**Product**
A tethered, amphibious tracked crawler robot that drives from the beach onto the seabed and tests the soil with a cone penetrometer.

**Who needs it and why**
- An integrator fits it out for one customer's coastal site. Divers and boats cannot work in that surf.
- The integrator's staff must be able to withdraw battery and electronics on site with tracks and test gear in place.

**Driving**
- Size when travelling: at most 1,150 long, 850 wide and 650 mm high.
- Mass: at most 80 kg, plus 10 kg of the integrator's kit on top.
- Ground pressure: at most 2.5 kPa, loaded.
- Pass over 100 mm stones between the tracks.
- Drive at 0.4 m/s; climb and hold on a 25° slipway.
- One hour at full drive power per charge.

**Soil test**
- Standard 10 cm² cone, 35.7 mm across, 60° point.
- Push at 20 mm/s, to 200 mm depth, with up to 500 N.
- Survive 120 N sideways at the tip at full depth.
- Show the test spot on a lit camera picture. Record water depth, and position ashore.

**Environment**
- Sea water, sand and summer sun; IP68, to 80 m.

**Must fit**
- Site tether: 8 mm, with data and a 24 V stop pair. The stop button or a cut tether must stop the drives and hold the machine.
- Site chargers for a 25.6 V battery.

**Business**
- 12 a year, built to order.
- Build cost: at most €25,000, with no tooling that 12 machines cannot pay for.
- We are a small marine-equipment builder. Our own shop machines, welds and assembles. Local suppliers cast, mould, forge, print, cut and form sheet, grind, coat, and make circuit boards and rubber goods.

---

**What the brief turns into**

- Loaded mass at the limit: 80 + 10 = 90 kg, or 883 N.
- Slipway: 883 × sin 25° = 373 N. At a belt radius of 0.118 m, that is 22 N m on each of two drive axles.
- Depth: 80 m is 8 bar. I size for 100 m, or 10 bar.
- Side load: 120 N at the tip of a probe that is run right out.

**1. Belts wide enough for mud**

The axles are 787.5 mm apart and each belt is 240 wide. At 90 kg, the pressure is 883 / (2 × 0.7875 × 0.24) = 2.3 kPa. Belts 150 wide would give 3.7 kPa and fail. I buy ribbed conveyor belting, spliced and punched, because a moulded track needs a tool that 12 machines cannot carry.

Sixteen sprocket teeth engage holes at 45 pitch. The teeth are 9 wide in 11 holes. Guide strips stand 0.5 off the sprockets, so a side load meets a strip before a tooth reaches the edge of its hole. The idler moves 35 back to fit the belt and 15 forward to tighten it.

**2. Track motors inside the belts**

A 215 long motor laid across a 240 belt leaves no room for hubs and sprockets. Each motor therefore lies lengthwise in a sealed can and turns the axle through 2:1 bevel gears. With its 36:1 head, the total is 72:1.

- Torque: 30 N m rated and 50 peak, against 22 needed. The rest is for rolling resistance.
- Speed: 250°/s × 720 mm a turn = 0.5 m/s.
- Holding: a 0.4 N m spring brake × 72 = 28.8 N m.

Two pressure lip seals, rated at 25 bar, guard each axle exit.

**3. A mast that lies down**

Standing, the mast and its feed drive reach more than 1,060 mm above the ground, so a fixed mast breaks the 650 limit. I tilt it through 91.3°. The pivot is 403 high. The stowed mast then clears the hull, and the upright cone starts about 152 above the ground. The feed runs 388 out from home, which puts the tip 236 deep.

Camera and lights ride on the mast's front. They look ahead while driving and down at the cone during a test.

The antenna pod rides on the mast's right cheek, with its centre 115 above the pivot. Stowed, it clears the tilt motor's housing by about 10 mm; at 107 the gap would be only about 4.

**4. Holding the mast against push and pull**

The probe runs 96 mm from the pivot. A bought 60:1 worm box tilts the mast with 39 N m; a mast of about 9 kg with its centre about 0.2 m out asks 18. Its limiter slips at 40 N m, which is 63 N at the fully extended tip, or about 70 N with the mast's weight helping. If someone drags the crawler backward with the cone buried, the mast swings instead of breaking. The other way it meets its stop, so the controller does not drive while the probe is out.

Pulling a stuck cone with 1,000 N makes 96 N m, too much for the box. Dogs on the pivot collars meet screws in the uprights and take that load.

**5. Feeding the cone**

A 1.2 N m motor turns a screw of 3 lead. At 30 % efficiency, it gives 1.2 × 2π / 0.003 × 0.3 = 750 N; I rate it at 700, with 1,000 as a short peak. At 400 rpm, it feeds 20 mm/s.

A side load of 120 N acts 589 mm from the middle of the guide: 71 N m. The 37 long bush on the 30 probe sees 6 × 71,000 / (30 × 37²) = 10 MPa. If its maker allows that under water, the three 8 mm guide rods need not carry it.

The load cell sits directly behind the cone, where friction along the probe does not enter its reading.

**6. Round pressure housings**

The aluminium hull is 190 outside with a 4.5 wall between its seal seats. Even without help from its end flanges, it buckles at about 69,000 / (4 × 0.89) × (4.5 / 92.75)³ = 2.2 MPa, or 22 bar. A flat panel 180 wide with the same wall would see 0.5 × 1 × (180 / 4.5)² = 800 MPa at 10 bar.

The hull holds battery, drivers and computer. A second housing beside the mast holds the sensor electronics, so most sensor leads stay short and one link cable runs to the hull. The antenna's lead goes straight to the computer in the hull.

**7. Materials and processes for 12 a year**

The cost limit rules out castings and moulded wheels.

| Family | Material and process | What it asks of the shape |
|---|---|---|
| Deck, uprights, track plates, mast plates | 6061-T6, laser-cut | flat outlines, some tapped in their edges |
| Hull, motor housings, most caps, hubs | 6061-T6, turned | round seats, made in one chucking where they must align |
| Side housing's tube and front lid; antenna tube | acetal; PVC, turned | tube walls about 10 thick |
| Hull and housing clamps | 6061-T6, milled from 20 plate | constant section |
| Axles, pivot shaft, probe | 316, turned or ground stock | plain diameters |
| Sprockets | acetal, milled from 10 sheet | flat, teeth bevelled from both sides |
| Electronics trays | 5052, laser-cut and bent | simple folds |
| Sounder bracket | PA12, printed | swept shape in one piece |
| Gear cases | 6061-T6, milled from sawn block | axle bore made in one pass |
| Pinion shafts | 42CrMo4, turned and ground | a groove where the keyway tool runs out |
| Road rollers | HDPE, turned | plain bores that run wet |

Zinc anodes protect most of the metal. Carriage and idler hubs run in plastic and carry their own.

**8. Power, cables and stopping**

The 25.6 V, 30 Ah pack holds 768 Wh. Two 200 W motors at an assumed 80 % efficiency take 500 W and the electronics up to 72 W, which gives 1.3 h.

M12 connectors serve the small circuits and M20 ones the track motors. Cables cross to the mast in loops at the pivot. A split clamp takes the tether's pull.

The tether's 24 V stop pair holds a relay closed. Losing it opens the contactor and sets the track and tilt brakes.

**Bought parts**

Belts, gearmotors, worm box, bevel gears, lead screw, bearings, seals, load cell, battery, drivers, computer, connectors, camera, lights, sounder, antenna and anodes.

**Order of assembly**

1. Build each track frame around its gear case and motor can; vacuum-test them.
2. Screw cross bars and saddles to the deck, dowel the uprights on, and add web, side housing's bracket and tilt drive.
3. Strap the hull down.
4. Slide the track frames onto the bars and fit the belts with the idlers drawn back.
5. Build the mast on the bench, hold it between the uprights and push the pivot shaft through.
6. Strap on the side housing.
7. Slide the electronics in on their rear lids, vacuum-test and connect.

For service, unplug the cables, take off the tether clamp and draw each rear lid out with its tray. Tracks and mast stay on.

**Check against the brief**

- Size: met, 1,024 × 760 × 582 mm, within 1,150 × 850 × 650.
- Mass: planned at 60 kg; the detailed pieces may bring it to 69. Both are under 80; to be weighed.
- Payload of 10 kg: included in the drive and ground-pressure sums; it has no mounts of its own, and the hull covers the deck. A carrier, clear of belts, mast and rear lids, has to be designed and tested.
- Ground pressure: met, 2.3 kPa on average at the mass limit; 2.5 is allowed.
- Stones of 100 mm: met, about 110 mm under the motor cables and 154 under the anodes.
- Speed: met, 0.5 m/s for the 0.4 asked.
- Slipway: motor and brake torque suffice; belt grip to be tested.
- Running time: 1.3 h calculated; to be tested.
- Cone diameter, point angle and feed rate: met, 35.7 mm, 60° and 20 mm/s.
- Test depth of 200 mm: reach met, 236 mm; getting there in the site's soil is to be tested.
- **500 N push: missed.** Only weight resists it. With the centre of mass near mid-track, the nose lifts at 589 × 394 / 704 = 330 N for 60 kg, or about 380 N for 69 kg. Under water I estimate 150 N. The tilt limiter alone would slip at 40 / 0.096 = 417 N, and the mast's weight adds only about 60 N. Logging ends at 60 % of the lifting force, so this is a probe for soft beds. Before release, the nose needs anchors, level with the cone or ahead of it but clear of the soil it tests, that hold 500 / 0.6 − 150 = 683 N under water, tested in soft beds and, together with the payload's carrier, within the 11 kg left under the mass limit, since ballast would take 70 kg. The tilt needs a hold above 500 × 0.096 = 48 N m that still slips below 120 × (0.403 + 0.236) = 77 N m, the side load that the mast must survive.
- Side load: guide calculated; the whole mast to be tested. Above about 70 N toward the front, the mast swings and the test is lost.
- Picture and water depth: equipment fitted; picture to be tested in murky water.
- Position: to be tested. The antenna faces forward with the mast stowed and down with it upright, so the fix must be taken before the mast stands, with part of the sky hidden. If that proves too poor, the pod has to face up when stowed.
- IP68 and 80 m: hull tube calculated; the acetal and PVC housings and the acrylic windows still to be worked out, with creep; every housing and seal to be pressure-tested.
- Sand, salt and sun: to be tested.
- Tether, stop and charger: provided for; stopping to be tested. The charge socket bears 10 A, so the buyer must tell us the site chargers' current and plug.
- On-site service: met; the hull's lid passes 12 mm over the deck and the side housing's 64 over the belt.
- Cost: not costed. Laser-cut plate, turned stock and catalogue drives serve it, but parts and shop hours must be priced against the €25,000 before release.

The model still lacks the nose anchors, the stronger tilt hold and the payload's carrier.

design.py (build123d, millimetres) builds the pieces and their assembly, and ends with product, the parts list, where each made piece names the folder of its shop programs. Its other words: bodies: what moves as one, the first standing still; joins: how the copies of a body hold; joints: a tree, each at 0 in the pose drawn; stops: copies that meet at the end of a range; couples: gears, screws, belts and cables; rolls: how it runs on the floor; cables: drawn only; order: each copy with the way it comes from, and how far; show: about six seconds of the product at work; along: threaded on before the wire is fixed; digs: goes into the ground; yearly: how many are made in a year; spec: the ratings, loads, sizes and flows of such a product; drives: what moves each axis; tools: tool points with their payload; unit: two parts of one bought reducer or screw. Part 1 of 5:

FILE: design.py
"""Tethered amphibious crawler with a cone penetrometer on a tilting mast. Forward is -y, its left is +x."""

import math

from build123d import *


# ---- Fastenings and seals
PITCH = {3: 0.5, 4: 0.7, 5: 0.8, 6: 1, 8: 1.25, 12: 1.5, 20: 1.5}
CLEAR = {3: 3.4, 4: 4.5, 5: 5.5, 6: 6.6, 8: 9}
SUNK = {4: 9.2, 5: 11.4}  # countersinks for ISO 10642
GROOVE = {2: (3, 2.7), 3: (5, 3.8), 4: (6, 5.2)}  # O-ring cord: how much smaller its groove is than the bore, and its width
SPIGOT_PLAY, PILOT_PLAY, LASER_PLAY = 0.1, 0.03, 0.5
BUSH_PLAY, BEARING_FIT = 0.06, 0.01  # plastic bushes close to E10 in their seats; a k5 seat is so much larger than its bearing
LID_SPIGOT, LID_SEAL = 12, 4  # length of a screwed lid's spigot, and where its groove starts
PLUG_SPIGOT, PLUG_SEAL, PLUG_SCREW = 21, 13, 7.5  # the same for a plug that three radial set screws retain
PLUG_ANGLES = (30, 150, 270)
RELIEF, RELIEF_L, RELIEF_CONE = 1.5, 10, 2.5  # past the set screws the bore is wider than the free O-ring, and a cone leads it in
SEAT_CUT = 1  # a drawn tube is bored so much wider where a spigot seals in it
PORT, MOTOR_PORT = 12, 20  # penetrators and connectors are M12 x 1.5; those of the track motors M20 x 1.5
HULL_PORT_PCD, HULL_PORT_ANGLES, MOTOR_PORT_ANGLES = 116, (40, 73, 107, 140, 195, 270, 345), (310, 230)
SIDE_PORT_PCD, SIDE_PORT_ANGLES = 104, (42, 74, 106, 138, 200, 235, 270, 305, 340)
SERVICE_PORTS = ((-16, -18), (16, -18))  # power switch and charge socket in the hull's rear cap; vent plug and depth sensor in the side housing's rear lid
KEY_W, KEY_DEEP, KEY_HUB = 6, 3.5, 2.8  # DIN 6885 for shafts of 17 to 22
SMALL_KEY_W, SMALL_KEY_DEEP, SMALL_KEY_HUB = 4, 2.5, 1.8  # and of 10 to 12
CABLE_SLOT = 5  # a lead that ends in a sealed plug is laid into its bracket from the side

# ---- Belt and sprockets
TRACK_X, BELT_W = 260, 240
BELT_PITCH, BELT_HOLES, TEETH, RIBS_A_PITCH = 45, 51, 16, 7
AXLE_Y = (BELT_HOLES - TEETH) * BELT_PITCH / 4
WHEEL_R, BELT_T, RIB_H, RIB_W = 113.5, 3.2, 1.3, 4
AXLE_Z = WHEEL_R + BELT_T + RIB_H
ROW_X, HOLE_W, HOLE_L = 93, 11, 14
SPROCKET_T, TOOTH_H, TOOTH_ROOT, TOOTH_TIP = 10, 4, 10.5, 8
TOOTH_W, TOOTH_BEVEL = 9, 30  # across the belt at its root; bevelled on both sides, a tooth finds a hole that is 3.3 off
BEVEL_R = WHEEL_R - (SPROCKET_T - TOOTH_W) / 2 / math.tan(math.radians(TOOTH_BEVEL))
GUIDE_PLAY, GUIDE_W, GUIDE_H, GUIDE_LEAD = 0.5, 6, 5, 1.5  # a strip meets the sprocket's face after half of a tooth's play in its hole
GUIDE_X = ROW_X + SPROCKET_T / 2 + GUIDE_PLAY
SPOKES, WINDOW_R = 5, 96
HUB_PCD, HUB_D, HUB_BOSS, HUB_L, HUB_FLANGE, HUB_SET = 40, 54, 33, 23, 10, 15
HUB_X = ROW_X - SPROCKET_T / 2
HUB_ANODE_T, HUB_ANODE_PAD, HUB_ANODE_PCD, HUB_ANODE_ANGLES = 6, 1, 44, (210, 330)  # the idlers run in plastic, so each of their hubs carries its own zinc
RIM_D, RIM_T, RIM_PCD = 215, 11, 204
DRIVE_TURN, IDLER_TURN = 180, 11.5 * 360 / TEETH

# ---- Track frames
SPAN, PLATE_T, PLATE_LOW, PLATE_TOP = 100, 4, 46, 196
PLATE_X = SPAN / 2 + PLATE_T
ROLLER_D, ROLLER_AXLE, ROLLER_YS = 70, 12, (225, 120, -32, -137)
ROLLER_Z = AXLE_Z - WHEEL_R + ROLLER_D / 2
SPACER_D, SPACER_Z, SPACER_YS = 10, 81, (214, 79, -54, -161)
BAR_W, BAR_H, BAR_Z, BAR_YS, BAR_HOLES, BAR_SCREW_X = 25, 12, 162, (81, -160), 6, 85
AXLE_D, AXLE_PILOT, AXLE_END, HUB_KEY_L = 20, 8, 94, 20
BLOCK_L, BLOCK_H, BLOCK_SCREW_Z = 40, 100, 42  # a driver reaches the block's screws through the sprocket's windows
THRUST_PLAY, IDLER_BUSH_FLANGE = 0.4, 1.5  # at each face of a thrust sleeve: the acetal outgrows the axle in the sun
SLACK, TAUT = 35, 15  # the idler's travel: the belt's strips pass the teeth at 29 back, and 1.3 % can be taken up
SLOTS = ((-192, 110), (-233, 124), (-274, 124))  # upright windows; a spanner reaches the jack screws and their nuts through them
JACK_Y, JACK_T, JACK_H, JACK_X, JACK_SCREW = (SLOTS[1][0] + SLOTS[2][0]) / 2, 12, 25, 26, 150

# ---- Track drives
CASE_H, CASE_FRONT, CASE_REAR, CASE_BORE = 84, 66, 42, 68
CAP_D, CAP_T, CAP_PCD, BEARING_X, BEARING_W = 96, 8, 82, 33, 12
CAP_SEAL, CAP_HOLE, CAP_PLAY = 12, 70, 0.4  # the plate's hole is 1 wider than the cap's free O-ring, and pilots on a land behind it
SEAL_SHAFT, SEAL_SLEEVE_L = 25, 18
BEVEL_M, BEVEL_FACE, PINION_Z, WHEEL_Z = 2, 10, 16, 32  # the case is packed with grease
WHEEL_KEY_X, WHEEL_KEY_L, AXLE_COLLAR, WHEEL_FACE = 22.5, 20, 26, 12
SHIM_T = 0.5  # behind each axle bearing and each pinion; chosen from 0.1 to 1 to set mesh and end float
# From the axle toward the motor. The pinion's shaft runs in three 6804 bearings: at 50 N m the front pair bears 3.5 kN of 4.9 and the rear one 1.6 of 2.45.
PINION_BORE, PINION_FACE, PINION_SCREW, PINION_END, PINION_KEY_Y, PINION_KEY_L = 12, 22, 39, 43, 33, 16
JOURNAL_D, JOURNAL_Y, JOURNAL_COLLAR, PINION_BEARING_W, PINION_SPACER_L, PINION_RING_T = 20, 46, 23, 7, 20, 1
PINION_BEARING_YS = (JOURNAL_Y, JOURNAL_Y + PINION_BEARING_W, JOURNAL_Y + 2 * PINION_BEARING_W + PINION_SPACER_L)
JOURNAL_END = PINION_BEARING_YS[2] + PINION_BEARING_W
MOTOR_D, MOTOR_PCD, MOTOR_PILOT, MOTOR_PILOT_L, TRACK_MOTOR_L, TRACK_SHAFT_L = 52, 40, 32, 3, 215, 24
MOTOR_Y = JOURNAL_END + PINION_RING_T + MOTOR_PILOT_L
SOCKET_L, SOCKET_KEY_L = 25, 18  # the motor's shaft floats 0.1 in the pinion shaft's socket, and gives torque only
SOCKET_RELIEF_D, SOCKET_RELIEF_L = 16.2, 6  # the slotting tool runs out in this groove, and drops its chip
CAN_Y, CAN_D, CAN_BORE, CAN_L, CAN_SEAT, CAN_SEAT_DEEP, CAN_FLANGE, CAN_PCD = 50, 62, 54, 285, 70, 28, 8, 84
CARRIER_T, CARRIER_PCD, CARRIER_PILOT_L = 6, 62, 12

# ---- Centre frame and hull
DECK_W, DECK_T, DECK_FRONT, DECK_REAR, TAIL_W, TAIL_END = 216, 8, -190, 280, 60, 455
DECK_Z = BAR_Z + BAR_H / 2
DECK_TOP = DECK_Z + DECK_T
UPRIGHT_T, UPRIGHT_SCREW_YS = 8, (-182, -135, -90, -45)
UPRIGHT_X = DECK_W / 2 + UPRIGHT_T
DOWEL_D, DOWEL_L, DOWEL_YS = 4, 16, (-143, -30)  # two in each upright put both pivot bushes in line
DOWEL_SLOT_L, DOWEL_SLOT_W = 6, DOWEL_D + PILOT_PLAY  # the front dowel places the upright; the rear one stands in a slot, and only keeps it from turning
PIVOT_Y, PIVOT_Z, PIVOT_D = -214, 403, 18
PIVOT_BUSH_D, PIVOT_BUSH_L = 20, 12  # each stands 3 out of its upright, and centres the gearbox's spacer or the encoder's bracket
TIE_D, TIE_Y, TIE_Z = 6, -165, 336
WEB_Y, WEB_T, WEB_SCREW_ZS = -106, 10, (186, 245)  # a cross web under the hull braces the uprights sideways
TIE_WASHER_D, TIE_WASHER_T = 9, 0.8
ANODE_YS, TOW_Y, TOW_D = (-70, 170), 438, 14  # the recovery line is shackled in the tail; slings go round the cross bars
TETHER_D, GRIP_BORE, GRIP_Y, GRIP_L, GRIP_H = 8, 7.2, 402, 48, 11  # the clamp's halves squeeze the tether by a tenth
GRIP_SCREWS = [(x, y) for x in (-12, 12) for y in (-15, 15)]
HULL_D, HULL_BORE, HULL_Z, HULL_FRONT, HULL_REAR = 190, 182, 283, -152, 306
HULL_CAP_T, HULL_LIP, HULL_MOUTH, HULL_PCD, HULL_RECESS = 8, 12, 156, 177, 140
HULL_TUBE_L = HULL_REAR - HULL_FRONT - 2 * (HULL_CAP_T + HULL_LIP)
CLAMP_T, CLAMP_GAP, CLAMP_YS, CLAMP_R, CLAMP_LUG, CLAMP_SCREW_X = 20, 0.5, (-25, 260), 102, 117, 111
STRAP_LUG, STRAP_PAD, FOOT_SCREW_X, STRAP_SCREW_Z, TIE_SCREW_Z = 9, 107, 50, 14.5, 4.5  # the straps are drawn up to 2 N m, the housing's to 1.2
BATTERY_D, BATTERY_L = 155, 260  # its front end lies in the hull's front flange, against a foam pad
PAD_D, PAD_T = 60, 18  # squeezed to 13
RAIL_D, RAIL_PCD, RAIL_ANGLES, PEG_D, PEG_L = 12.5, 168.4, (235, 305), 6, 3  # the battery slides on two rails, flush with the flanges' mouths
TRAY_T, TRAY_R, TRAY_LIP, TRAY_SCREW_X, TRAY_SCREW_Z, LID_FLOOR = 3, 3, 25, 30, 17, 6
HULL_TRAY_W, HULL_TRAY_L, SIDE_TRAY_W, SIDE_TRAY_L = 120, 163, 100, 230
BOARD_T, BOARD_EDGE, STANDOFF_L = 1.6, 4, 10
CONTROL_BOARD, CONTROL_AT = (100, 60), (0, 124)  # size, and place on the tray from the lid
CONTROL_SOCKETS = {"supply": (-33, -20), "contactor": (-12, -20), "stop": (10, -20), "computer": (29, -20), "link": (-33, 20), "brake": (-17, 20), "track brakes": (-1, 20), "leak": (15, 20), "shore": (30, 20)}
PROBE_BOARD, PROBE_AT = (90, 50), (0, 65)
PROBE_SOCKETS = {
    name: (x, y) for y, row in ((-18, {"front switch": -26, "load cell": -14, "link": 0, "leak": 12, "sounder": 23}), (18, {"rear switch": -26, "inertial": -15.5, "encoder": -2, "network": 10.5, "lights": 23.5})) for name, x in row.items()
}
# Bought modules: length, width, height, and their places on a tray
TRACK_DRIVER, TRACK_DRIVER_AT = (56, 54, 22), ((-30, 122), (30, 122))
MAST_DRIVER, MAST_DRIVER_AT = (50, 30, 14), ((-30, 72), (30, 72))
CONTACTOR, CONTACTOR_AT = (52, 28, 20), ((-29, 38),)
FUSE, FUSE_AT = (52, 20, 16), ((29, 38),)
COMPUTER, COMPUTER_AT, COMPUTER_SOCKETS = (94, 54, 24), ((0, 59),), 3
RELAY, RELAY_AT = (44, 18, 16), ((0, 19),)
SWITCH, SWITCH_AT = (70, 50, 14), ((0, 135),)
INERTIAL, INERTIAL_AT = (44, 30, 12), ((0, 200),)
MODULE_EAR, MODULE_BASE = 4, 3.5

# ---- Side housing
SIDE_D, SIDE_BORE, SIDE_X, SIDE_Z, SIDE_FRONT, SIDE_L, SIDE_LID_T, SIDE_PCD = 157, 138, 214, 384, -316, 286, 10, 148
SIDE_REAR = SIDE_FRONT + SIDE_L + 2 * SIDE_LID_T
SIDE_RECESS, SIDE_TAB_W, SIDE_TAB_R, SIDE_SEAM = 124, 45, 84, 8
# Each lid has two O-rings of 4 cord, squeezed 25 %; 17 % is left when the sun swells the acetal tube to 60 C round a cold lid
SIDE_CORD, SIDE_SEALS, SIDE_SPIGOT, SIDE_MOUTH, SIDE_MOUTH_L = 4, (3.5, 11), 19, 1.2, 3.2
SIDE_CLAMP_YS, SIDE_CLAMP_R, SIDE_LUG_L, SIDE_LUG_R, SIDE_SCREW_R = (-259, -146), 83, 20, 91, 87
BRACKET_T, BRACKET_H, BRACKET_SCREW_ZS = 8, 76, (380, 428)
BRACKET_X = UPRIGHT_X + BRACKET_T
ENCODER_T, ENCODER_SCREW_Y = 9, 16

# ---- Tilt drive: the faces of a size 40 worm gearbox
BOX_W, BOX_HALF, BOX_TOP, BOX_CENTRES, BOX_PCD, BOX_SPACER_T = 72, 50, 67, 40, 75, 6
BOX_X = -(UPRIGHT_X + BOX_SPACER_T + BOX_W / 2)
BOX_RECESS, BOX_RECESS_DEEP, BOX_SEAL_D, BOX_SLEEVE_D = 58, 2, 46, 30
# The box's torque limiter: a disc spring pinches the wheel between two cones on the output sleeve, and it slips either way at 40 N m
WORM_WHEEL_D, WORM_WHEEL_W, LIMITER_D, LIMITER_NECK, LIMITER_SPRING_H, LIMITER_END = 55, 20, 44, 37, 2.2, 14.8
BOX_INPUT_Y, BOX_INPUT_D, BOX_INPUT_PCD, BOX_INPUT_PILOT, WORM_BORE = 58, 80, 65, 50, 11
TILT_D, TILT_BORE, TILT_PCD, TILT_HEAD_L, TILT_WEB, TILT_TUBE_L, TILT_LID_T = 94, 78, 86, 29, 14, 191, 8
TILT_SEAMS, SEAM_STEP = (10, 22), 0.5
COMPENSATOR_Y, COMPENSATOR_Z = 45, -26  # in the back of the box; takes up the 4 mL that its oil swells in the sun
TILT_HEAD_ANGLES, TILT_MOTOR_L, GASKET_T = (-20, 90, 200), 165, 0.5
TILT_SHAFT_L, TILT_KEY_Z, TILT_KEY_L = 44, 32, 18
PIVOT_FROM, PIVOT_TO, PIVOT_KEY_L = -196, 122, 40
COLLAR_D, COLLAR_L, MAST_HUB_D, MAST_HUB_L, MAST_HUB_PCD, PIN_D = 39, 32, 44, 20, 34, 6
MAST_HUB_WAIST, MAST_HUB_PILOT, MAST_HUB_PILOT_L = 26, 22, 3.5
# With the mast upright, a dog on each collar lies on a screw's head in the upright, and takes the pull of a stuck cone off the worm
DOG_R, DOG_T, DOG_ANGLE, STOP_HEAD, STOP_SEAT = 31.5, 8, 30, 13, 7
STOP_R = COLLAR_D / 2 + STOP_SEAT
STOP_ANGLE = 90 + DOG_ANGLE - math.degrees((STOP_SEAT - STOP_HEAD / 2) / STOP_R)

# ---- Mast: y and z from the pivot
STOWED = 1.3  # degrees nose up
MAST_W, CHEEK_T, CHEEK_LOW, CHEEK_TOP, END_T = 104, 4, 20, 70, 8
MAST_FRONT, MAST_REAR, CHEEK_SCREW_ZS = -58, 511, (32, 56)
PROBE_Z, ROD_D, ROD_SEAT = 96, 8, 3
RODS = ((-38, 76), (38, 76), (0, 142))
CARRIAGE_Y, CARRIAGE_T, CARRIAGE_W, CARRIAGE_LOW = 366, 10, 101, 50
SWITCH_Z, FEED_LEAD, NUT_L = 58, 3, 44
REST_Y, BUFFER_H = CLAMP_YS[1] - PIVOT_Y, 25
REST_Z = (HULL_Z + STRAP_PAD + BUFFER_H + SPACER_D / 2 - PIVOT_Z) + REST_Y * math.sin(math.radians(STOWED))
PROBE_D, PROBE_BORE, SLEEVE_Y, SLEEVE_L, SLEEVE_SPIGOT, SLEEVE_SCREW = 30, 22, -92, 120, 14, 7
CONE_D, CONE_LAND, CONE_APEX, CONE_SHANK, CONE_GAP = 35.7, 6, 60, 18, 2  # a standard 10 cm2 cone
SOIL_SEAL_T = 2.4  # soft rubber, which keeps sand out of the gap behind the cone
CONE_Y = SLEEVE_Y - SLEEVE_L - CONE_GAP
CONE_H = CONE_LAND + CONE_D / 2 / math.tan(math.radians(CONE_APEX / 2))
CELL_L, CELL_STUD, CELL_FLATS = 30, 10, 17
# Cone, load cell and seat are screwed together outside the sleeve, with spanners that keep all torque off the cell's neck; one set screw holds the three in it
CELL_SEAT_L, CELL_SCREW_ANGLE, SPANNER_HOLE, SPANNER_DEEP, CONE_SPANNER = 16, 270, 4.1, 4, 7
CELL_SEAT_Z = SLEEVE_L + CONE_GAP - CONE_SHANK - CELL_L - CELL_SEAT_L
SLEEVE_BORE = 18.5  # passes the load cell's plug, 17.9 over its corners
FLANGE_D, FLANGE_T, FLANGE_L, FLANGE_PCD, FLANGE_WELD = 54, 6, 9, 44, 2
# A liner in the probe steadies the screw, and keeps it off the load cell's lead, which lies in a groove on its outside
LINER_D, LINER_BORE, LINER_FLOOR, LINER_GROOVE, LINER_SCREW = 21.8, 14.6, 8.7, 2.5, 6
LINER_L = CARRIAGE_Y - SLEEVE_Y - SLEEVE_SPIGOT - 0.5
LEAD_D, LEAD_ANGLE, LEAD_BEND, LEAD_SLOT, LEAD_SLOT_L, SLEEVE_SLOT_L, SLEEVE_SLOT_DEEP = 2.2, 45, 7, 3, 9, 13, 2.5
MAST_ANODE = (34, 38)  # behind the rear plate
CARRIAGE_ANODE_Z, CARRIAGE_TAB = 52, 17  # the carriage slides on plastic, so it carries its own zinc, on a tab under the nut
BUSH_D, BUSH_BOSS_D, BUSH_BOSS_L, BUSH_FLANGE_D, BUSH_FLANGE_T, BUSH_FLAT, BUSH_PCD, BUSH_ANGLES = 37, 38, 10, 58, 5, 24.8, 44, (30, 150, 270)
GUIDE_BUSH_D, GUIDE_BUSH_L, GUIDE_BUSH_FLANGE_D, GUIDE_BUSH_FLANGE_T = 34, 37, 42, 2
GUIDE_END = MAST_FRONT - BUSH_BOSS_L + GUIDE_BUSH_L - GUIDE_BUSH_FLANGE_T
FEED_D, FEED_BORE, FEED_HEAD_T, FEED_TUBE_L, FEED_LID_T, FEED_NOSE_D, FEED_NOSE_L, FEED_PCD = 89, 79, 8, 136, 8, 28, 31, 48
FEED_SEAL_D, SCREW_SHOULDER, SCREW_RELIEF, SEAL_LEAD = 24, 12, 10.4, 15  # a cone of 15 deg leads the lip from the shoulder up to the land
THRUST_Y = MAST_REAR + FEED_HEAD_T + PLUG_SPIGOT  # the rear face of the two thrust bearings
SCREW_D, SCREW_FROM, COUPLING_L, COUPLING_PIN, COUPLING_SCREW = 14, -12, 24, 8, 19
FEED_BACK = MAST_REAR - FEED_NOSE_L - (CARRIAGE_Y + CARRIAGE_T + NUT_L)  # until the nut meets the feed head
FEED_OUT = CARRIAGE_Y - FLANGE_L - (GUIDE_END + GUIDE_BUSH_FLANGE_T)  # until the probe's flange meets the guide's bush
POST_PCD, POST_L, MOUNT_T, FEED_MOTOR_PCD, FEED_MOTOR_L = 52, 24, 3, 35, 78
FEED_MOTOR_Y = THRUST_Y + POST_L + 2 * MOUNT_T

# ---- Sensors on the mast
WINDOW_D, WINDOW_T, POD_BORE, BEZEL_T = 68, 12, 62, 6
CAMERA_Z, CAMERA_D, CAMERA_L, CAMERA_FLOOR, CAMERA_BEZEL_D, CAMERA_EYE, CAMERA_PCD = 27, 88, 62, 14, 91, 50, 80
CAMERA_SCREWS = ((-16, -14), (16, -14), (-16, 14), (16, 14))
CAMERA_PORT_Z, CAMERA_PORT_ANGLE, CAMERA_PORT_R, LENS_SCREW = 42, 55, 42.5, 14
LIGHT_X, LIGHT_Z, LIGHT_D, LIGHT_L, LIGHT_GLAND, LIGHT_SCREW, LIGHT_BRACKET_T = 47, -17, 37, 43, 9, 11, 5
EMITTER_D, EMITTER_DEEP = 8, 7
SOUNDER_X, SOUNDER_Z, SOUNDER_D, SOUNDER_L, SOUNDER_SCREW = 46, 141, 44, 44, 12
SOUNDER_BOSS, SOUNDER_PLATE, SOUNDER_BLEND, SOUNDER_SLOT_ANGLE, TOP_SCREW_Z = 25, 10, 8, -60, 164
POD_X, POD_Z, POD_Y, POD_D, POD_TUBE_D, POD_L, POD_LID_T, POD_PCD = -89, 115, 43, 85, 83, 94, 8, 76  # stowed, the pod passes 10 clear of the tilt tube
POD_TAB_W, POD_TAB_R = 30, 46
POD_REAR = POD_Y + BEZEL_T + POD_L + POD_LID_T
POD_BRACKET_T, POD_SCREW_ZS = 8, (28, 62)

XP, XM, YP, YM, ZP, ZM = (1, 0, 0), (-1, 0, 0), (0, 1, 0), (0, -1, 0), (0, 0, 1), (0, 0, -1)
UP = (Align.CENTER, Align.CENTER, Align.MIN)
DOWN = (Align.CENTER, Align.CENTER, Align.MAX)


# ---------------------------------------------------------------- Features that many pieces share
def on(point, way=ZP, turn=0):
    """A place whose z points that way; on a level way its y points up, before it is turned."""
    across = Vector(XP) if abs(way[2]) > 0.999 else Vector(ZP).cross(Vector(way))
    return Plane(point, across, way).location * Rot(0, 0, turn)


def polar(r, angle):
    return r * math.cos(math.radians(angle)), r * math.sin(math.radians(angle))


def spaced(count, start=0):
    return [start + 360 * k / count for k in range(count)]


def circle_of(pcd, angles, z=0, way=ZP):
    return [on((*polar(pcd / 2, a), z), way) for a in angles]


def radial(r, angles, z):
    return [on((*polar(r, a), z), (*polar(1, a), 0)) for a in angles]


def outline(*points, plane=Plane.XY):
    """A closed outline; a third number rounds that corner."""
    flat = [p[:2] for p in points]
    area = sum(a[0] * b[1] - a[1] * b[0] for a, b in zip(flat, flat[1:] + flat[:1]))
    with BuildSketch(plane) as sketch:
        Polygon(*(flat if area > 0 else flat[::-1]), align=None)
        for x, y, r in (p for p in points if len(p) > 2):
            fillet(sketch.vertices().sort_by_distance((x, y, 0))[0], r)
    return sketch.sketch


def mirrored(*points):
    """The right half of an outline, and its left half."""
    return [*points, *[(-p[0], *p[1:]) for p in points[::-1] if p[0]]]


def turned(*points, mode=Mode.ADD):
    """Revolves (radius, z) about z; a third number chamfers that corner."""
    corners = []
    for before, p, after in zip(points[-1:] + points[:-1], points, points[1:] + points[:1]):
        if len(p) == 2:
            corners.append(p)
            continue
        for q in (before, after):
            share = p[2] / math.dist(p[:2], q[:2])
            corners.append((p[0] + (q[0] - p[0]) * share, p[1] + (q[1] - p[1]) * share))
    revolve(outline(*corners, plane=Plane.XZ), Axis.Z, mode=mode)


def drilled(d, depth, places):
    with Locations(*places):
        Cylinder(d / 2, depth, align=DOWN, mode=Mode.SUBTRACT)


def tapped(d, depth, places):
    """A blind thread, with the tap drill's hole below it."""
    drilled(d, depth, places)
    drilled(round(d - PITCH[d], 1), depth + 3 * PITCH[d], places)


def led_in(d, low, high, lead=0.5):
    """A bore along z, chamfered at both mouths."""
    turned((0, low), (d / 2 + lead, low), (d / 2, low + lead), (d / 2, high - lead), (d / 2 + lead, high), (0, high), mode=Mode.SUBTRACT)


def keyseat(length, places, width=KEY_W, deep=KEY_DEEP):
    """A closed DIN 6885 keyway along x, under the crown of a shaft."""
    for place in places:
        with BuildSketch(Plane(place)) as slot:
            SlotOverall(length, width)
        extrude(slot.sketch, deep, both=True, mode=Mode.SUBTRACT)


def lead_slot(r, z, length, deep):
    """For the load cell's lead: a slot in the wall at +x, open at the end z."""
    keyseat(2 * length, [on((r, 0, z), XP, 90)], LEAD_SLOT, deep)


def keyway(bore, width, deep):
    """A keyway through a hub, toward +x."""
    Box(bore / 2 + deep, width, 400, align=(Align.MIN, Align.CENTER, Align.CENTER), mode=Mode.SUBTRACT)


def groove(bore, cord, z, play=SPIGOT_PLAY):
    """An O-ring groove in a spigot, from z downward."""
    r, root, width = (bore - play) / 2, (bore - GROOVE[cord][0]) / 2, GROOVE[cord][1]
    return [(r, z), (root, z), (root, z - width), (r, z - width)]


def lid_spigot(bore, cord, seals=(LID_SEAL,), length=LID_SPIGOT):
    r = (bore - SPIGOT_PLAY) / 2
    return [(r, 0), *[p for start in seals for p in groove(bore, cord, -start)], (r, -length, 1)]


def plug_spigot(d, bore, cord):
    """With a second groove, which takes the tips of three M4 x 8 set screws."""
    r, floor, a, b = (bore - SPIGOT_PLAY) / 2, d / 2 - 8, 2.05 - PLUG_SCREW, -2.05 - PLUG_SCREW
    land = r + RELIEF / 2
    return [(land, 0), (land, -3.5), (r, -4.8), (r, a), (floor, a), (floor, b), (r, b), *groove(bore, cord, -PLUG_SEAL), (r, -PLUG_SPIGOT, 1)]


def tube(d, bore, length, edge=0.5, lead=1):
    turned((bore / 2, 0, lead), (d / 2, 0, edge), (d / 2, length, edge), (bore / 2, length, lead))


def seal_seat(bore, end, inward, spigot):
    """The inside of a tube, from one end to its drawn bore; for a plug, with the relief that its set screws break into."""
    r, wide = bore / 2, (bore + RELIEF) / 2
    mouth = {
        LID_SPIGOT: [(r, end, 1)],
        SIDE_SPIGOT: [(r + SIDE_MOUTH, end), (r, end + inward * SIDE_MOUTH_L)],
        PLUG_SPIGOT: [(wide, end, 0.7), (wide, end + inward * RELIEF_L), (r, end + inward * (RELIEF_L + RELIEF_CONE))],
    }[spigot]
    return [*mouth, (r, end + inward * (spigot + 1)), (r - SEAT_CUT / 2, end + inward * (spigot + 2))]


def pressure_tube(d, bore, length, spigot, edge=0.5, seam=0):
    """seam: the length of a turned band at each end."""
    r = d / 2
    end = [(r - SEAM_STEP, 0, edge), (r - SEAM_STEP, seam), (r, seam)] if seam else [(r, 0, edge)]
    turned(*seal_seat(bore, 0, 1, spigot)[::-1], *end, *[(p[0], length - p[1], *p[2:]) for p in end[::-1]], *seal_seat(bore, length, -1, spigot))


def both_ends(pcd, angles, length):
    return circle_of(pcd, angles, length) + circle_of(pcd, angles, 0, ZM)


def rod(d, length, thread, depth):
    """A rod that is tapped at both ends."""
    with BuildPart() as part:
        turned((0, 0), (d / 2, 0, 0.3), (d / 2, length, 0.3), (0, length))
        tapped(thread, depth, both_ends(0, [0], length))
    return part.part


# ---------------------------------------------------------------- Tracks
def belt_path(s, r):
    """The point (y, z) at radius r that lies s along the belt, from the top of the front wheel forward, and the angle there."""
    arc, run = TEETH * BELT_PITCH / 2, 2 * AXLE_Y
    half, s = divmod(s % (2 * (arc + run)), arc + run)
    angle, sign = 180 * min(s, arc) / arc, 1 - 2 * half
    y, z = polar(r, 90 + angle)
    return sign * (y - AXLE_Y + max(s - arc, 0)), sign * z, angle + 180 * half


def make_belt():
    rib, outer = BELT_PITCH / RIBS_A_PITCH, WHEEL_R + BELT_T
    flank = AXLE_Z - RIB_H * RIB_W / rib  # where a rib's round top runs into the round groove
    wave = ((-RIB_W / 2, flank), (0, AXLE_Z), (RIB_W / 2, flank), (rib / 2, outer))
    points = [belt_path(k * rib + s, r)[:2] for k in range(BELT_HOLES * RIBS_A_PITCH) for s, r in wave]
    with BuildPart() as part:
        with BuildSketch(Plane.YZ):
            add(Face(Wire([Edge.make_three_point_arc(*arc) for arc in zip(points[::2], points[1::2], points[2::2] + points[:1])])))
            SlotCenterToCenter(2 * AXLE_Y, 2 * WHEEL_R, mode=Mode.SUBTRACT)
        extrude(amount=BELT_W / 2, both=True)
        holes = [belt_path((k + 0.5) * BELT_PITCH, outer) for k in range(BELT_HOLES)]
        with Locations(*[Pos(x, y, z) * Rot(angle, 0, 0) for y, z, angle in holes for x in (-ROW_X, ROW_X)]):
            Box(HOLE_W, HOLE_L, 10, mode=Mode.SUBTRACT)
    return part.part


def make_guide_strip():
    with BuildPart() as part:
        with BuildSketch(Plane.YZ):
            SlotCenterToCenter(2 * AXLE_Y, 2 * WHEEL_R)
            SlotCenterToCenter(2 * AXLE_Y, 2 * (WHEEL_R - GUIDE_H), mode=Mode.SUBTRACT)
        extrude(amount=GUIDE_W)
        chamfer([edge for face in part.faces().filter_by(Plane.YZ) for edge in face.inner_wires()[0].edges()], GUIDE_LEAD)
    return part.part


def make_sprocket():
    with BuildPart() as part:
        with BuildSketch() as disc:
            Circle(WHEEL_R)
            with PolarLocations(0, TEETH):
                Polygon((WHEEL_R - 1, -TOOTH_ROOT / 2), (WHEEL_R + TOOTH_H, -TOOTH_TIP / 2), (WHEEL_R + TOOTH_H, TOOTH_TIP / 2), (WHEEL_R - 1, TOOTH_ROOT / 2), align=None)
            fillet([v for v in disc.vertices() if abs(math.hypot(v.X, v.Y) - WHEEL_R) < 0.01], 2.2)
        extrude(amount=SPROCKET_T)
        rim = WHEEL_R + TOOTH_H + 1
        drop = (rim - BEVEL_R) * math.tan(math.radians(TOOTH_BEVEL))
        turned((0, 0), (BEVEL_R, 0), (rim, drop), (rim, SPROCKET_T - drop), (BEVEL_R, SPROCKET_T), (0, SPROCKET_T), mode=Mode.INTERSECT)
        with BuildSketch() as windows:  # between the spokes, and in each one's fork
            with PolarLocations(0, SPOKES, 180 / SPOKES):
                Polygon((34, 0), polar(57, -23), polar(104, -14), polar(104, 14), polar(57, 23), align=None)
            with PolarLocations(0, SPOKES):
                Polygon((62, 0), polar(104, -15), polar(104, 15), align=None)
            Circle(WINDOW_R, mode=Mode.INTERSECT)
            fillet(windows.vertices(), 4.5)
        extrude(amount=SPROCKET_T, mode=Mode.SUBTRACT)
        drilled(AXLE_PILOT, SPROCKET_T, [on((0, 0, SPROCKET_T))])
        drilled(CLEAR[5], SPROCKET_T, circle_of(HUB_PCD, spaced(6), SPROCKET_T))
        drilled(CLEAR[3], SPROCKET_T, circle_of(RIM_PCD, spaced(SPOKES), SPROCKET_T))
    return part.part


def make_idler_rim():
    with BuildPart() as part:
        turned((WINDOW_R, 0, 0.5), (RIM_D / 2, 0, 0.5), (RIM_D / 2, RIM_T, 1.5), (WINDOW_R, RIM_T, 1.5))
        tapped(3, 7, circle_of(RIM_PCD, spaced(SPOKES), 0, ZM))
    return part.part


def make_hub():
    with BuildPart() as part:
        turned((AXLE_D / 2, 0, 0.5), (HUB_D / 2, 0, 0.5), (HUB_D / 2, -HUB_FLANGE, 0.5), (HUB_BOSS / 2, -HUB_FLANGE), (HUB_BOSS / 2, -HUB_L, 0.5), (AXLE_D / 2, -HUB_L, 0.5))
        keyway(AXLE_D, KEY_W, KEY_HUB)
        drilled(5, HUB_FLANGE, circle_of(HUB_PCD, spaced(6)))
        drilled(4, HUB_FLANGE, circle_of(HUB_ANODE_PCD, HUB_ANODE_ANGLES))
        drilled(6, 8, radial(HUB_BOSS / 2, [90], -HUB_SET))
    return part.part


def axle_end(side):
    r, pilot = (AXLE_D - 0.04) / 2, (AXLE_PILOT - 0.1) / 2
    return [(r, side * HUB_X, 1), (pilot, side * HUB_X), (pilot, side * AXLE_END, 0.5), (0, side * AXLE_END)]


HUB_KEYS = [on((AXLE_D / 2, 0, side * (HUB_X - 2 - HUB_KEY_L / 2)), XP, 90) for side in (-1, 1)]
WHEEL_KEY = on((AXLE_D / 2, 0, WHEEL_KEY_X), XP, 90)


def make_drive_axle():
    """Only the seats of the bearings and the bevel wheel are k5; the bearings slip over the ends."""
    r, slip, collar, land = (AXLE_D + BEARING_FIT) / 2, axle_end(1)[0][0], AXLE_COLLAR / 2, BEARING_X + BEARING_W
    with BuildPart() as part:
        turned(*axle_end(-1)[::-1], (slip, -land - 1), (r, -land), (r, -BEARING_X), (collar, -BEARING_X, 0.5), (collar, WHEEL_FACE, 0.5), (r, WHEEL_FACE), (r, land), (slip, land + 1), *axle_end(1))
        keyseat(HUB_KEY_L, HUB_KEYS)
        keyseat(WHEEL_KEY_L, [WHEEL_KEY])
    return part.part


def make_idler_axle():
    with BuildPart() as part:
        turned(*axle_end(-1)[::-1], *axle_end(1))
        keyseat(HUB_KEY_L, HUB_KEYS)
    return part.part


def track_plate(inner):
    """Drawn in y and z of the robot."""
    nose, tail, idler = -AXLE_Y - 50, AXLE_Y + 58, -AXLE_Y + (SLACK - TAUT) / 2
    with BuildPart() as part:
        with BuildSketch():
            add(outline((nose, AXLE_Z - 47, 20), (-330, PLATE_LOW, 60), (10, PLATE_LOW, 20), (35, 60, 20), (85, 60, 15), (100, PLATE_LOW), (370, PLATE_LOW, 60), (tail, AXLE_Z - 46, 35), (tail, AXLE_Z + 46, 35), (370, PLATE_TOP, 60), (-330, PLATE_TOP, 60), (nose, AXLE_Z + 47, 20)))
            with Locations(*[(y, ROLLER_Z) for y in ROLLER_YS]):
                Circle(12)
            for y in (-110,) if inner else (158, -110):  # chevrons
                with Locations(Pos(y, 160) * Rot(0, 0, 45), Pos(y - 3, 89) * Rot(0, 0, -45)):
                    SlotOverall(62, 18, mode=Mode.SUBTRACT)
            with Locations(*SLOTS):
                RectangleRounded(27, 88, 9, mode=Mode.SUBTRACT)
            if inner:  # the motor's cable passes the first window, and water washes its can through the others
                with Locations(*[(y, AXLE_Z + 3) for y in (6, 140, 260)]):
                    RectangleRounded(100, 58, 15, mode=Mode.SUBTRACT)
            else:
                with Locations(Pos(272, 89) * Rot(0, 0, -45)):
                    SlotOverall(62, 18, mode=Mode.SUBTRACT)
                add(outline((-8, 105, 4), (61, 105, 4), (52, 131, 4), (-17, 131, 4)), mode=Mode.SUBTRACT)
            with Locations((idler, AXLE_Z)):
                SlotCenterToCenter(SLACK + TAUT, 32, mode=Mode.SUBTRACT)
                with Locations((0, -BLOCK_SCREW_Z), (0, BLOCK_SCREW_Z)):
                    SlotCenterToCenter(SLACK + TAUT, CLEAR[6], mode=Mode.SUBTRACT)
            if inner:
                with Locations(*[(y, BAR_Z) for y in BAR_YS]):
                    Rectangle(BAR_W + LASER_PLAY, BAR_H + LASER_PLAY, mode=Mode.SUBTRACT)
        extrude(amount=PLATE_T)
        at = lambda points: [on((y, z, PLATE_T)) for y, z in points]
        drilled(CAP_HOLE, PLATE_T, at([(AXLE_Y, AXLE_Z)]))
        drilled(CLEAR[5], PLATE_T, [Pos(AXLE_Y, AXLE_Z) * p for p in circle_of(CAP_PCD, spaced(4, 45), PLATE_T)] + at((y, SPACER_Z) for y in SPACER_YS))
        drilled(CLEAR[6], PLATE_T, at([*((y, ROLLER_Z) for y in ROLLER_YS), (JACK_Y, AXLE_Z)]))
        drilled(5, PLATE_T, at([(207, 164), (-60, 164)]))  # for cable ties
        if not inner:
            drilled(CLEAR[5], PLATE_T, at((y + side * BAR_HOLES, BAR_Z) for y in BAR_YS for side in (-1, 1)))
    return part.part


def make_outer_plate():
    return track_plate(inner=False)


def make_inner_plate():
    return track_plate(inner=True)


def make_spacer():
    return rod(SPACER_D, SPAN, 5, 13.5)


def make_roller_axle():
    return rod(ROLLER_AXLE - 0.2, SPAN, 6, 14)


def make_road_roller():
    r, bore, end, recess = ROLLER_D / 2, ROLLER_AXLE / 2, SPAN / 2 - 0.5, 18
    with BuildPart() as part:
        half = lambda s: [(bore, s * (end - recess), 0.5), (r - 5, s * (end - recess)), (r - 5, s * end, 0.5), (r, s * end, 2)]
        turned(*half(-1), *half(1)[::-1])
        drilled(16, 2 * (end - recess), circle_of(39, spaced(6), end - recess))
    return part.part


def make_idler_block():
    with BuildPart() as part:
        Box(BLOCK_L, BLOCK_H, SPAN)
        drilled(23, SPAN, [on((0, 0, SPAN / 2))])
        drilled(20, SPAN, [on((0, side * 25, SPAN / 2)) for side in (-1, 1)])
        tapped(6, 18, [on((0, y, side * SPAN / 2), (0, 0, side)) for y in (-BLOCK_SCREW_Z, BLOCK_SCREW_Z) for side in (-1, 1)])
    return part.part


def make_jack_bar():
    with BuildPart() as part:
        Box(JACK_T, JACK_H, SPAN)
        drilled(8, JACK_T, [on((JACK_T / 2, 0, z), XP) for z in (-JACK_X, JACK_X)])
        tapped(6, 14, [on((0, 0, side * SPAN / 2), (0, 0, side)) for side in (-1, 1)])
    return part.part


def make_thrust_sleeve():
    with BuildPart() as part:
        tube(28, AXLE_D + 0.2, HUB_X - HUB_L - SPAN / 2 - IDLER_BUSH_FLANGE - 2 * THRUST_PLAY, lead=0.5)
    return part.part


TEST_PORT = on((CASE_REAR, 0, 0), XP)


def make_gear_case():
    """The axle runs along z; the motor comes in from -x. Case and can are vacuum-tested through the port at the back."""
    front = on((-CASE_FRONT, 0, 0), XM)
    with BuildPart() as part:
        extrude(outline((-CASE_FRONT, -CASE_H / 2), (CASE_REAR, -CASE_H / 2), (CASE_REAR, CASE_H / 2), (-CASE_FRONT, CASE_H / 2)), SPAN / 2, both=True)
        r = CASE_BORE / 2
        turned((0, -SPAN / 2), (r + 1, -SPAN / 2), (r, 1 - SPAN / 2), (r, SPAN / 2 - 1), (r + 1, SPAN / 2), (0, SPAN / 2), mode=Mode.SUBTRACT)
        drilled(CAN_SEAT, CAN_SEAT_DEEP, [front])
        drilled(40, CASE_FRONT - 26, [front])
        with Locations(front):
            Cone(CAN_SEAT / 2, CAN_SEAT / 2 + 1, 1, align=DOWN, mode=Mode.SUBTRACT)
        tapped(5, 14.5, circle_of(CAP_PCD, spaced(4, 45), SPAN / 2) + circle_of(CAP_PCD, spaced(4, 45), -SPAN / 2, ZM))
        tapped(5, 13.5, [front * p for p in circle_of(CAN_PCD, spaced(4, 45))])
        drilled(5, CASE_REAR - r + 1, [TEST_PORT])
    return part.part


def make_bearing_cap():
    """Slides over a 6004 bearing (H7), and seats two 25 x 35 x 7 lip seals with grease between them; z = 0 lies on the track plate."""
    r, land, end, seat = (CASE_BORE - SPIGOT_PLAY) / 2, (CAP_HOLE - CAP_PLAY) / 2, BEARING_X - PLATE_X, 42 / 2
    with BuildPart() as part:
        turned((17.5, CAP_T, 0.7), (CAP_D / 2, CAP_T, 1), (CAP_D / 2, 0, 0.5), (land, 0), (land, 1 - PLATE_T), (r, -PLATE_T), *groove(CASE_BORE, 2, -CAP_SEAL), (r, end, 1), (seat, end, 0.5), (seat, end + BEARING_W + SHIM_T), (15.5, end + BEARING_W + SHIM_T), (15.5, CAP_T - 15), (17.5, CAP_T - 15))
        drilled(CLEAR[5], CAP_T, circle_of(CAP_PCD, spaced(4, 45), CAP_T))
    return part.part


def make_pinion_carrier():
    """One bore holds the pinion's bearings and the gearhead's pilot; z = 0 lies on the motor can, in which it pilots."""
    bore, pilot, back, lip = MOTOR_PILOT / 2, (CAN_BORE - PILOT_PLAY) / 2, CAN_Y - MOTOR_Y, CAN_Y - JOURNAL_Y + 0.2
    rim, body = CAN_SEAT / 2 - 0.2, MOTOR_D / 2
    with BuildPart() as part:
        turned((bore - 2, CARRIER_T), (rim, CARRIER_T, 0.5), (rim, 0, 0.5), (pilot, 0), (pilot, -CARRIER_PILOT_L, 0.5), (body, -CARRIER_PILOT_L), (body, back, 0.5), (bore, back, 0.4), (bore, lip), (bore - 2, lip))
        drilled(CLEAR[5], CARRIER_T - back, circle_of(MOTOR_PCD, spaced(4, 45), CARRIER_T))
        drilled(CLEAR[4], CARRIER_T, circle_of(CARRIER_PCD, spaced(4), CARRIER_T))
    return part.part


PINION_KEY = on((PINION_BORE / 2, 0, PINION_KEY_Y), XP, 90)


def make_pinion_shaft():
    """Of 42CrMo4 at 30 HRC; z = 0 is the drive axle's centre line."""
    r, collar, journal, socket, shoulder = (PINION_BORE - 0.02) / 2, JOURNAL_COLLAR / 2, (JOURNAL_D + BEARING_FIT) / 2, (PINION_BORE + 0.1) / 2, PINION_END + SHIM_T
    with BuildPart() as part:
        turned((0, PINION_FACE), (r, PINION_FACE, 0.5), (r, shoulder), (collar, shoulder, 0.3), (collar, JOURNAL_Y, 0.3), (journal, JOURNAL_Y), (journal, JOURNAL_END, 0.5), (socket, JOURNAL_END, 0.5), (socket, JOURNAL_END - SOCKET_L), (0, JOURNAL_END - SOCKET_L))
        keyseat(PINION_KEY_L, [PINION_KEY], SMALL_KEY_W, SMALL_KEY_DEEP)
        drilled(SOCKET_RELIEF_D, SOCKET_RELIEF_L, [on((0, 0, JOURNAL_END - SOCKET_KEY_L))])
        with Locations((0, 0, JOURNAL_END)):
            Box(PINION_BORE / 2 + SMALL_KEY_HUB, SMALL_KEY_W, SOCKET_KEY_L, align=(Align.MIN, Align.CENTER, Align.MAX), mode=Mode.SUBTRACT)
    return part.part

def make_motor_can():
    """z = 0 carries the pinion carrier; the spigot pilots in the gear case."""
    r, flange = (CAN_SEAT - PILOT_PLAY) / 2, CASE_FRONT - CAN_Y
    with BuildPart() as part:
        turned(*seal_seat(CAN_BORE, 0, 1, CARRIER_PILOT_L)[:0:-1], (CAN_BORE / 2, 0, 0.5), (r, 0, 1), *groove(CAN_SEAT, 2, flange - 2, PILOT_PLAY)[::-1], (r, flange),
               (CAP_D / 2, flange, 0.5), (CAP_D / 2, flange + CAN_FLANGE, 1), (CAN_D / 2, flange + CAN_FLANGE), (CAN_D / 2, CAN_L, 0.5), *seal_seat(CAN_BORE, CAN_L, -1, PLUG_SPIGOT))
        drilled(CLEAR[5], CAN_FLANGE, circle_of(CAN_PCD, spaced(4, 45), flange + CAN_FLANGE))
        tapped(4, 7.5, circle_of(CARRIER_PCD, spaced(4), 0, ZM))
        drilled(4, 6, radial(CAN_D / 2, PLUG_ANGLES, CAN_L - PLUG_SCREW))
    return part.part


def make_can_plug():
    with BuildPart() as part:
        turned((MOTOR_PORT / 2, 8), (CAN_D / 2, 8, 1.5), (CAN_D / 2, 0, 0.5), *plug_spigot(CAN_D, CAN_BORE, 2), (19, -PLUG_SPIGOT, 0.5), (19, -2), (MOTOR_PORT / 2, -2))
    return part.part


# ---------------------------------------------------------------- Centre frame and hull
def make_cross_bar():
    half = TRACK_X + SPAN / 2
    with BuildPart() as part:
        Box(2 * half, BAR_W, BAR_H)
        tapped(5, 13.5, [on((side * half, y, 0), (side, 0, 0)) for side in (-1, 1) for y in (-BAR_HOLES, BAR_HOLES)])
        drilled(6, BAR_H, [on((x, 0, BAR_H / 2)) for x in (-BAR_SCREW_X, BAR_SCREW_X)])
    return part.part


def make_deck():
    with BuildPart() as part:
        with BuildSketch():
            add(outline(*mirrored((DECK_W / 2, DECK_FRONT), (DECK_W / 2, DECK_REAR, 10), (TAIL_W / 2, DECK_REAR + 25, 20), (TAIL_W / 2, TAIL_END, 8))))
            with Locations(*[(x, y) for x in (-53, 53) for y in (-128, -94, -60)]):
                SlotOverall(76, 24, mode=Mode.SUBTRACT)
            for y, length in ((27, 62), (169, 130)):  # under the hull
                with Locations((-55, y), (55, y)):
                    RectangleRounded(78, length, 12, mode=Mode.SUBTRACT)
            with Locations((0, TOW_Y)):
                Circle(TOW_D / 2, mode=Mode.SUBTRACT)
        extrude(amount=DECK_T)
        at = lambda points: [on((x, y, DECK_T)) for x, y in points]
        drilled(CLEAR[6], DECK_T, at((s * x, y) for s in (-1, 1) for x, ys in ((BAR_SCREW_X, BAR_YS), (FOOT_SCREW_X, CLAMP_YS)) for y in ys))
        drilled(6, DECK_T, at((0, y) for y in ANODE_YS))
        drilled(5, DECK_T, at((x, GRIP_Y + y) for x, y in GRIP_SCREWS))
        tapped(4, 9.5, [on((s * DECK_W / 2, y, DECK_T / 2), (s, 0, 0)) for s in (-1, 1) for y in UPRIGHT_SCREW_YS])
        drilled(DOWEL_D, DOWEL_L - UPRIGHT_T + 2, [on((s * DECK_W / 2, y, DECK_T / 2), (s, 0, 0)) for s in (-1, 1) for y in DOWEL_YS])
    return part.part


def make_upright():
    """Drawn in y and z of the robot."""
    low = BAR_Z - BAR_H / 2
    with BuildPart() as part:
        with BuildSketch():
            add(outline((DECK_FRONT - 2, low, 3), (-20, low, 3), (-20, DECK_TOP, 6), (-140, 340, 20), (-172, 410), (-248, 376), (DECK_FRONT - 2, 292, 15)))
            with Locations((PIVOT_Y, PIVOT_Z)):
                Circle(47)
            with Locations((BAR_YS[1], low)):
                Rectangle(BAR_W + LASER_PLAY, 2 * BAR_H + LASER_PLAY, mode=Mode.SUBTRACT)
            for k, length in enumerate((30, 34, 40, 44, 48, 48)):  # lattice
                with Locations(Pos(-54 - 15.5 * k, 206 + 21 * k) * Rot(0, 0, 45) * Pos(-length / 2, 0)):
                    SlotOverall(length, 10, mode=Mode.SUBTRACT)
            add(outline((-172, 192, 4), (-108, 192, 4), (-172, 270, 4)), mode=Mode.SUBTRACT)
        extrude(amount=UPRIGHT_T)
        pivot = Pos(PIVOT_Y, PIVOT_Z)
        drilled(PIVOT_BUSH_D, UPRIGHT_T, [pivot * on((0, 0, UPRIGHT_T))])
        front, rear = (on((y, DECK_Z + DECK_T / 2, UPRIGHT_T)) for y in DOWEL_YS)
        drilled(DOWEL_D, UPRIGHT_T, [front])
        keyseat(DOWEL_SLOT_L, [rear], DOWEL_SLOT_W, UPRIGHT_T)
        drilled(CLEAR[6], UPRIGHT_T, [pivot * p for p in circle_of(BOX_PCD, spaced(4, 45), UPRIGHT_T)])
        drilled(CLEAR[4], UPRIGHT_T, [on((y, DECK_Z + DECK_T / 2, UPRIGHT_T)) for y in UPRIGHT_SCREW_YS])
        drilled(CLEAR[3], UPRIGHT_T, [on((TIE_Y, TIE_Z, UPRIGHT_T))])
        drilled(CLEAR[5], UPRIGHT_T, [on((WEB_Y, z, UPRIGHT_T)) for z in WEB_SCREW_ZS])
        drilled(8, UPRIGHT_T, [pivot * p for p in circle_of(2 * STOP_R, [STOP_ANGLE], UPRIGHT_T)])
    return part.part


def make_upright_web():
    """Drawn in x and z of the robot; it passes 1 clear of the hull."""
    with BuildPart() as part:
        with BuildSketch():
            add(outline(*mirrored((DECK_W / 2, DECK_TOP), (DECK_W / 2, WEB_SCREW_ZS[1] + 10))))
            with Locations((0, HULL_Z)):
                Circle(HULL_D / 2 + 1, mode=Mode.SUBTRACT)
        extrude(amount=WEB_T)
        tapped(5, 13.5, [on((s * DECK_W / 2, z, WEB_T / 2), (s, 0, 0)) for s in (-1, 1) for z in WEB_SCREW_ZS])
    return part.part


def make_tie_rod():
    return rod(TIE_D, DECK_W, 3, 9)


def clamp_half(bore, outer, *blocks):
    """Half a ring above y = 0, with lugs and feet blended into it."""
    with BuildSketch() as sketch:
        Circle(outer)
        for corners in blocks:
            add(outline(*corners))
        Circle(bore / 2, mode=Mode.SUBTRACT)
        with Locations((0, CLAMP_GAP)):
            Rectangle(400, 400, align=(Align.CENTER, Align.MAX), mode=Mode.SUBTRACT)
        fillet([v for v in sketch.vertices() if abs(math.hypot(v.X, v.Y) - outer) < 0.01], 3.2)
    return sketch.sketch


def make_hull_saddle():
    """Drawn upside down."""
    foot = HULL_Z - DECK_TOP
    with BuildPart() as part:
        extrude(clamp_half(HULL_D, CLAMP_R, mirrored((CLAMP_LUG, 0), (CLAMP_LUG, 28, 2)), mirrored((62, 0), (62, foot, 2))), CLAMP_T)
        tapped(5, 13, [on((x, CLAMP_GAP, STRAP_SCREW_Z), YM) for x in (-CLAMP_SCREW_X, CLAMP_SCREW_X)])
        tapped(6, 13.5, [on((x, foot, CLAMP_T / 2), YP) for x in (-FOOT_SCREW_X, FOOT_SCREW_X)])
    return part.part


def make_hull_strap():
    with BuildPart() as part:
        extrude(clamp_half(HULL_D, CLAMP_R, mirrored((CLAMP_LUG, 0), (CLAMP_LUG, STRAP_LUG, 1)), mirrored((14, 0), (14, STRAP_PAD, 1))), CLAMP_T)
        for d, z in ((CLEAR[5], STRAP_SCREW_Z), (3, TIE_SCREW_Z)):
            drilled(d, STRAP_LUG, [on((x, STRAP_LUG, z), YP) for x in (-CLAMP_SCREW_X, CLAMP_SCREW_X)])
        drilled(6, 14, [on((0, STRAP_PAD, CLAMP_T / 2), YP)])
    return part.part


def make_clamp_tie():
    length = CLAMP_YS[1] - CLAMP_YS[0] - CLAMP_T + 2 * TIE_SCREW_Z
    with BuildPart() as part:
        with BuildSketch():
            RectangleRounded(11, length + 9, 2)
        extrude(amount=2)
        drilled(CLEAR[3], 2, [on((0, y, 2)) for y in (-length / 2, length / 2)])
    return part.part


def make_hull_tube():
    with BuildPart() as part:
        pressure_tube(HULL_D, HULL_BORE, HULL_TUBE_L, PLUG_SPIGOT)
        drilled(4, 7, radial(HULL_D / 2, PLUG_ANGLES, PLUG_SCREW) + radial(HULL_D / 2, PLUG_ANGLES, HULL_TUBE_L - PLUG_SCREW))
    return part.part


def make_hull_flange():
    with BuildPart() as part:
        turned((HULL_MOUTH / 2, HULL_LIP, 1.5), (HULL_D / 2, HULL_LIP, 0.5), (HULL_D / 2, 0, 0.5), *plug_spigot(HULL_D, HULL_BORE, 3), (HULL_MOUTH / 2, -PLUG_SPIGOT, 1))
        tapped(3, 8.5, circle_of(HULL_PCD, spaced(8), HULL_LIP))
        drilled(PEG_D, PEG_L + 0.5, circle_of(RAIL_PCD, RAIL_ANGLES, -PLUG_SPIGOT, ZM))
    return part.part


def make_battery_rail():
    """Lies on the hull's wall, pegged in both flanges."""
    peg, half = (PEG_D - 0.1) / 2, HULL_TUBE_L / 2 - PLUG_SPIGOT - 0.2
    end = lambda s: [(RAIL_D / 2, s * half, 1), (peg, s * half), (peg, s * (half + PEG_L), 0.5), (0, s * (half + PEG_L))]
    with BuildPart() as part:
        turned(*end(-1)[::-1], *end(1))
    return part.part


def lid(d, t, bore, cord, recess, floor=0, edge=1, centre=0):
    """A screwed lid above z = 0, with a hollow spigot below."""
    turned((centre / 2, t), (d / 2, t, edge), (d / 2, 0, 0.5), *lid_spigot(bore, cord), (recess / 2, -LID_SPIGOT, 0.5), (recess / 2, -floor), (centre / 2, -floor))


def tabs(width, reach, d, t, turn):
    """Two lugs on a lid's rim, by which it is prised off."""
    with BuildSketch() as sketch:
        Circle(d / 2)
        RectangleRounded(2 * reach, width, 3, rotation=turn)
        fillet([v for v in sketch.vertices() if abs(math.hypot(v.X, v.Y) - d / 2) < 0.01], 3.2)
    extrude(sketch.sketch, t)


def tabbed_lid(d, t, bore, recess, width, reach, turn, cord=3, seals=(LID_SEAL,), spigot=LID_SPIGOT):
    tabs(width, reach, d, t, turn)
    turned((0, 1), (bore / 2 - 1, 1), (bore / 2 - 1, 0), *lid_spigot(bore, cord, seals, spigot), (recess / 2, -spigot, 0.5), (recess / 2, -LID_FLOOR), (0, -LID_FLOOR))


def ports_and_tray(t, pcd, angles):
    drilled(PORT, t + LID_FLOOR, circle_of(pcd, angles, t) + [on((x, y, t)) for x, y in SERVICE_PORTS])
    tapped(4, 8.5, [on((x, TRAY_SCREW_Z, -LID_FLOOR), ZM) for x in (-TRAY_SCREW_X, TRAY_SCREW_X)])


def make_hull_front_cap():
    with BuildPart() as part:
        lid(HULL_D, HULL_CAP_T, HULL_MOUTH, 3, HULL_RECESS)
        drilled(CLEAR[3], HULL_CAP_T, circle_of(HULL_PCD, spaced(8), HULL_CAP_T))
    return part.part


def make_hull_rear_cap():
    with BuildPart() as part:
        tabbed_lid(HULL_D, HULL_CAP_T, HULL_MOUTH, HULL_RECESS, 54, 104, 0)
        drilled(CLEAR[3], HULL_CAP_T, circle_of(HULL_PCD, spaced(8), HULL_CAP_T))
        ports_and_tray(HULL_CAP_T, HULL_PORT_PCD, HULL_PORT_ANGLES)
        drilled(MOTOR_PORT, HULL_CAP_T + LID_FLOOR, circle_of(HULL_PORT_PCD, MOTOR_PORT_ANGLES, HULL_CAP_T))
    return part.part


def board_holes(size, at=(0, 0)):
    return [(at[0] + i * (size[0] / 2 - BOARD_EDGE), at[1] + j * (size[1] / 2 - BOARD_EDGE)) for i in (-1, 1) for j in (-1, 1)]


def module_holes(*kinds):
    return [(x + side * (size[0] / 2 - MODULE_EAR), y) for size, places in kinds for x, y in places for side in (-1, 1)]


UNDER_HULL_TRAY = module_holes((TRACK_DRIVER, TRACK_DRIVER_AT), (MAST_DRIVER, MAST_DRIVER_AT), (CONTACTOR, CONTACTOR_AT), (FUSE, FUSE_AT))
ON_HULL_TRAY = module_holes((COMPUTER, COMPUTER_AT), (RELAY, RELAY_AT))
ON_SIDE_TRAY = module_holes((SWITCH, SWITCH_AT), (INERTIAL, INERTIAL_AT))


def tray(width, length, lips, standoffs, threads):
    """A sheet that runs along +y from the lid, with one or both ends bent up."""
    with BuildPart() as part:
        outer = [(0, TRAY_LIP), (0, 0, TRAY_R + TRAY_T), *([(length, 0, TRAY_R + TRAY_T), (length, TRAY_LIP)] if lips == 2 else [(length, 0)])]
        inner = [*([(length - TRAY_T, TRAY_LIP), (length - TRAY_T, TRAY_T, TRAY_R)] if lips == 2 else [(length, TRAY_T)]), (TRAY_T, TRAY_T, TRAY_R), (TRAY_T, TRAY_LIP)]
        extrude(outline(*outer, *inner, plane=Plane.YZ), width / 2, both=True)
        drilled(CLEAR[4], TRAY_T, [on((x, y, TRAY_SCREW_Z), way) for x in (-TRAY_SCREW_X, TRAY_SCREW_X) for y, way in ((0, YM), (length, YP))[:lips]])
        drilled(4.2, TRAY_T, [on((x, y, TRAY_T)) for x, y in standoffs])
        drilled(3, TRAY_T, [on((x, y, TRAY_T)) for x, y in threads])
    return part.part


def make_hull_tray():
    return tray(HULL_TRAY_W, HULL_TRAY_L, 2, board_holes(CONTROL_BOARD, CONTROL_AT), UNDER_HULL_TRAY + ON_HULL_TRAY)


def board(size):
    with BuildPart() as part:
        Box(*size, BOARD_T, align=UP)
        drilled(3.2, BOARD_T, [on((x, y, BOARD_T)) for x, y in board_holes(size)])
    return part.part


def make_control_board():
    return board(CONTROL_BOARD)
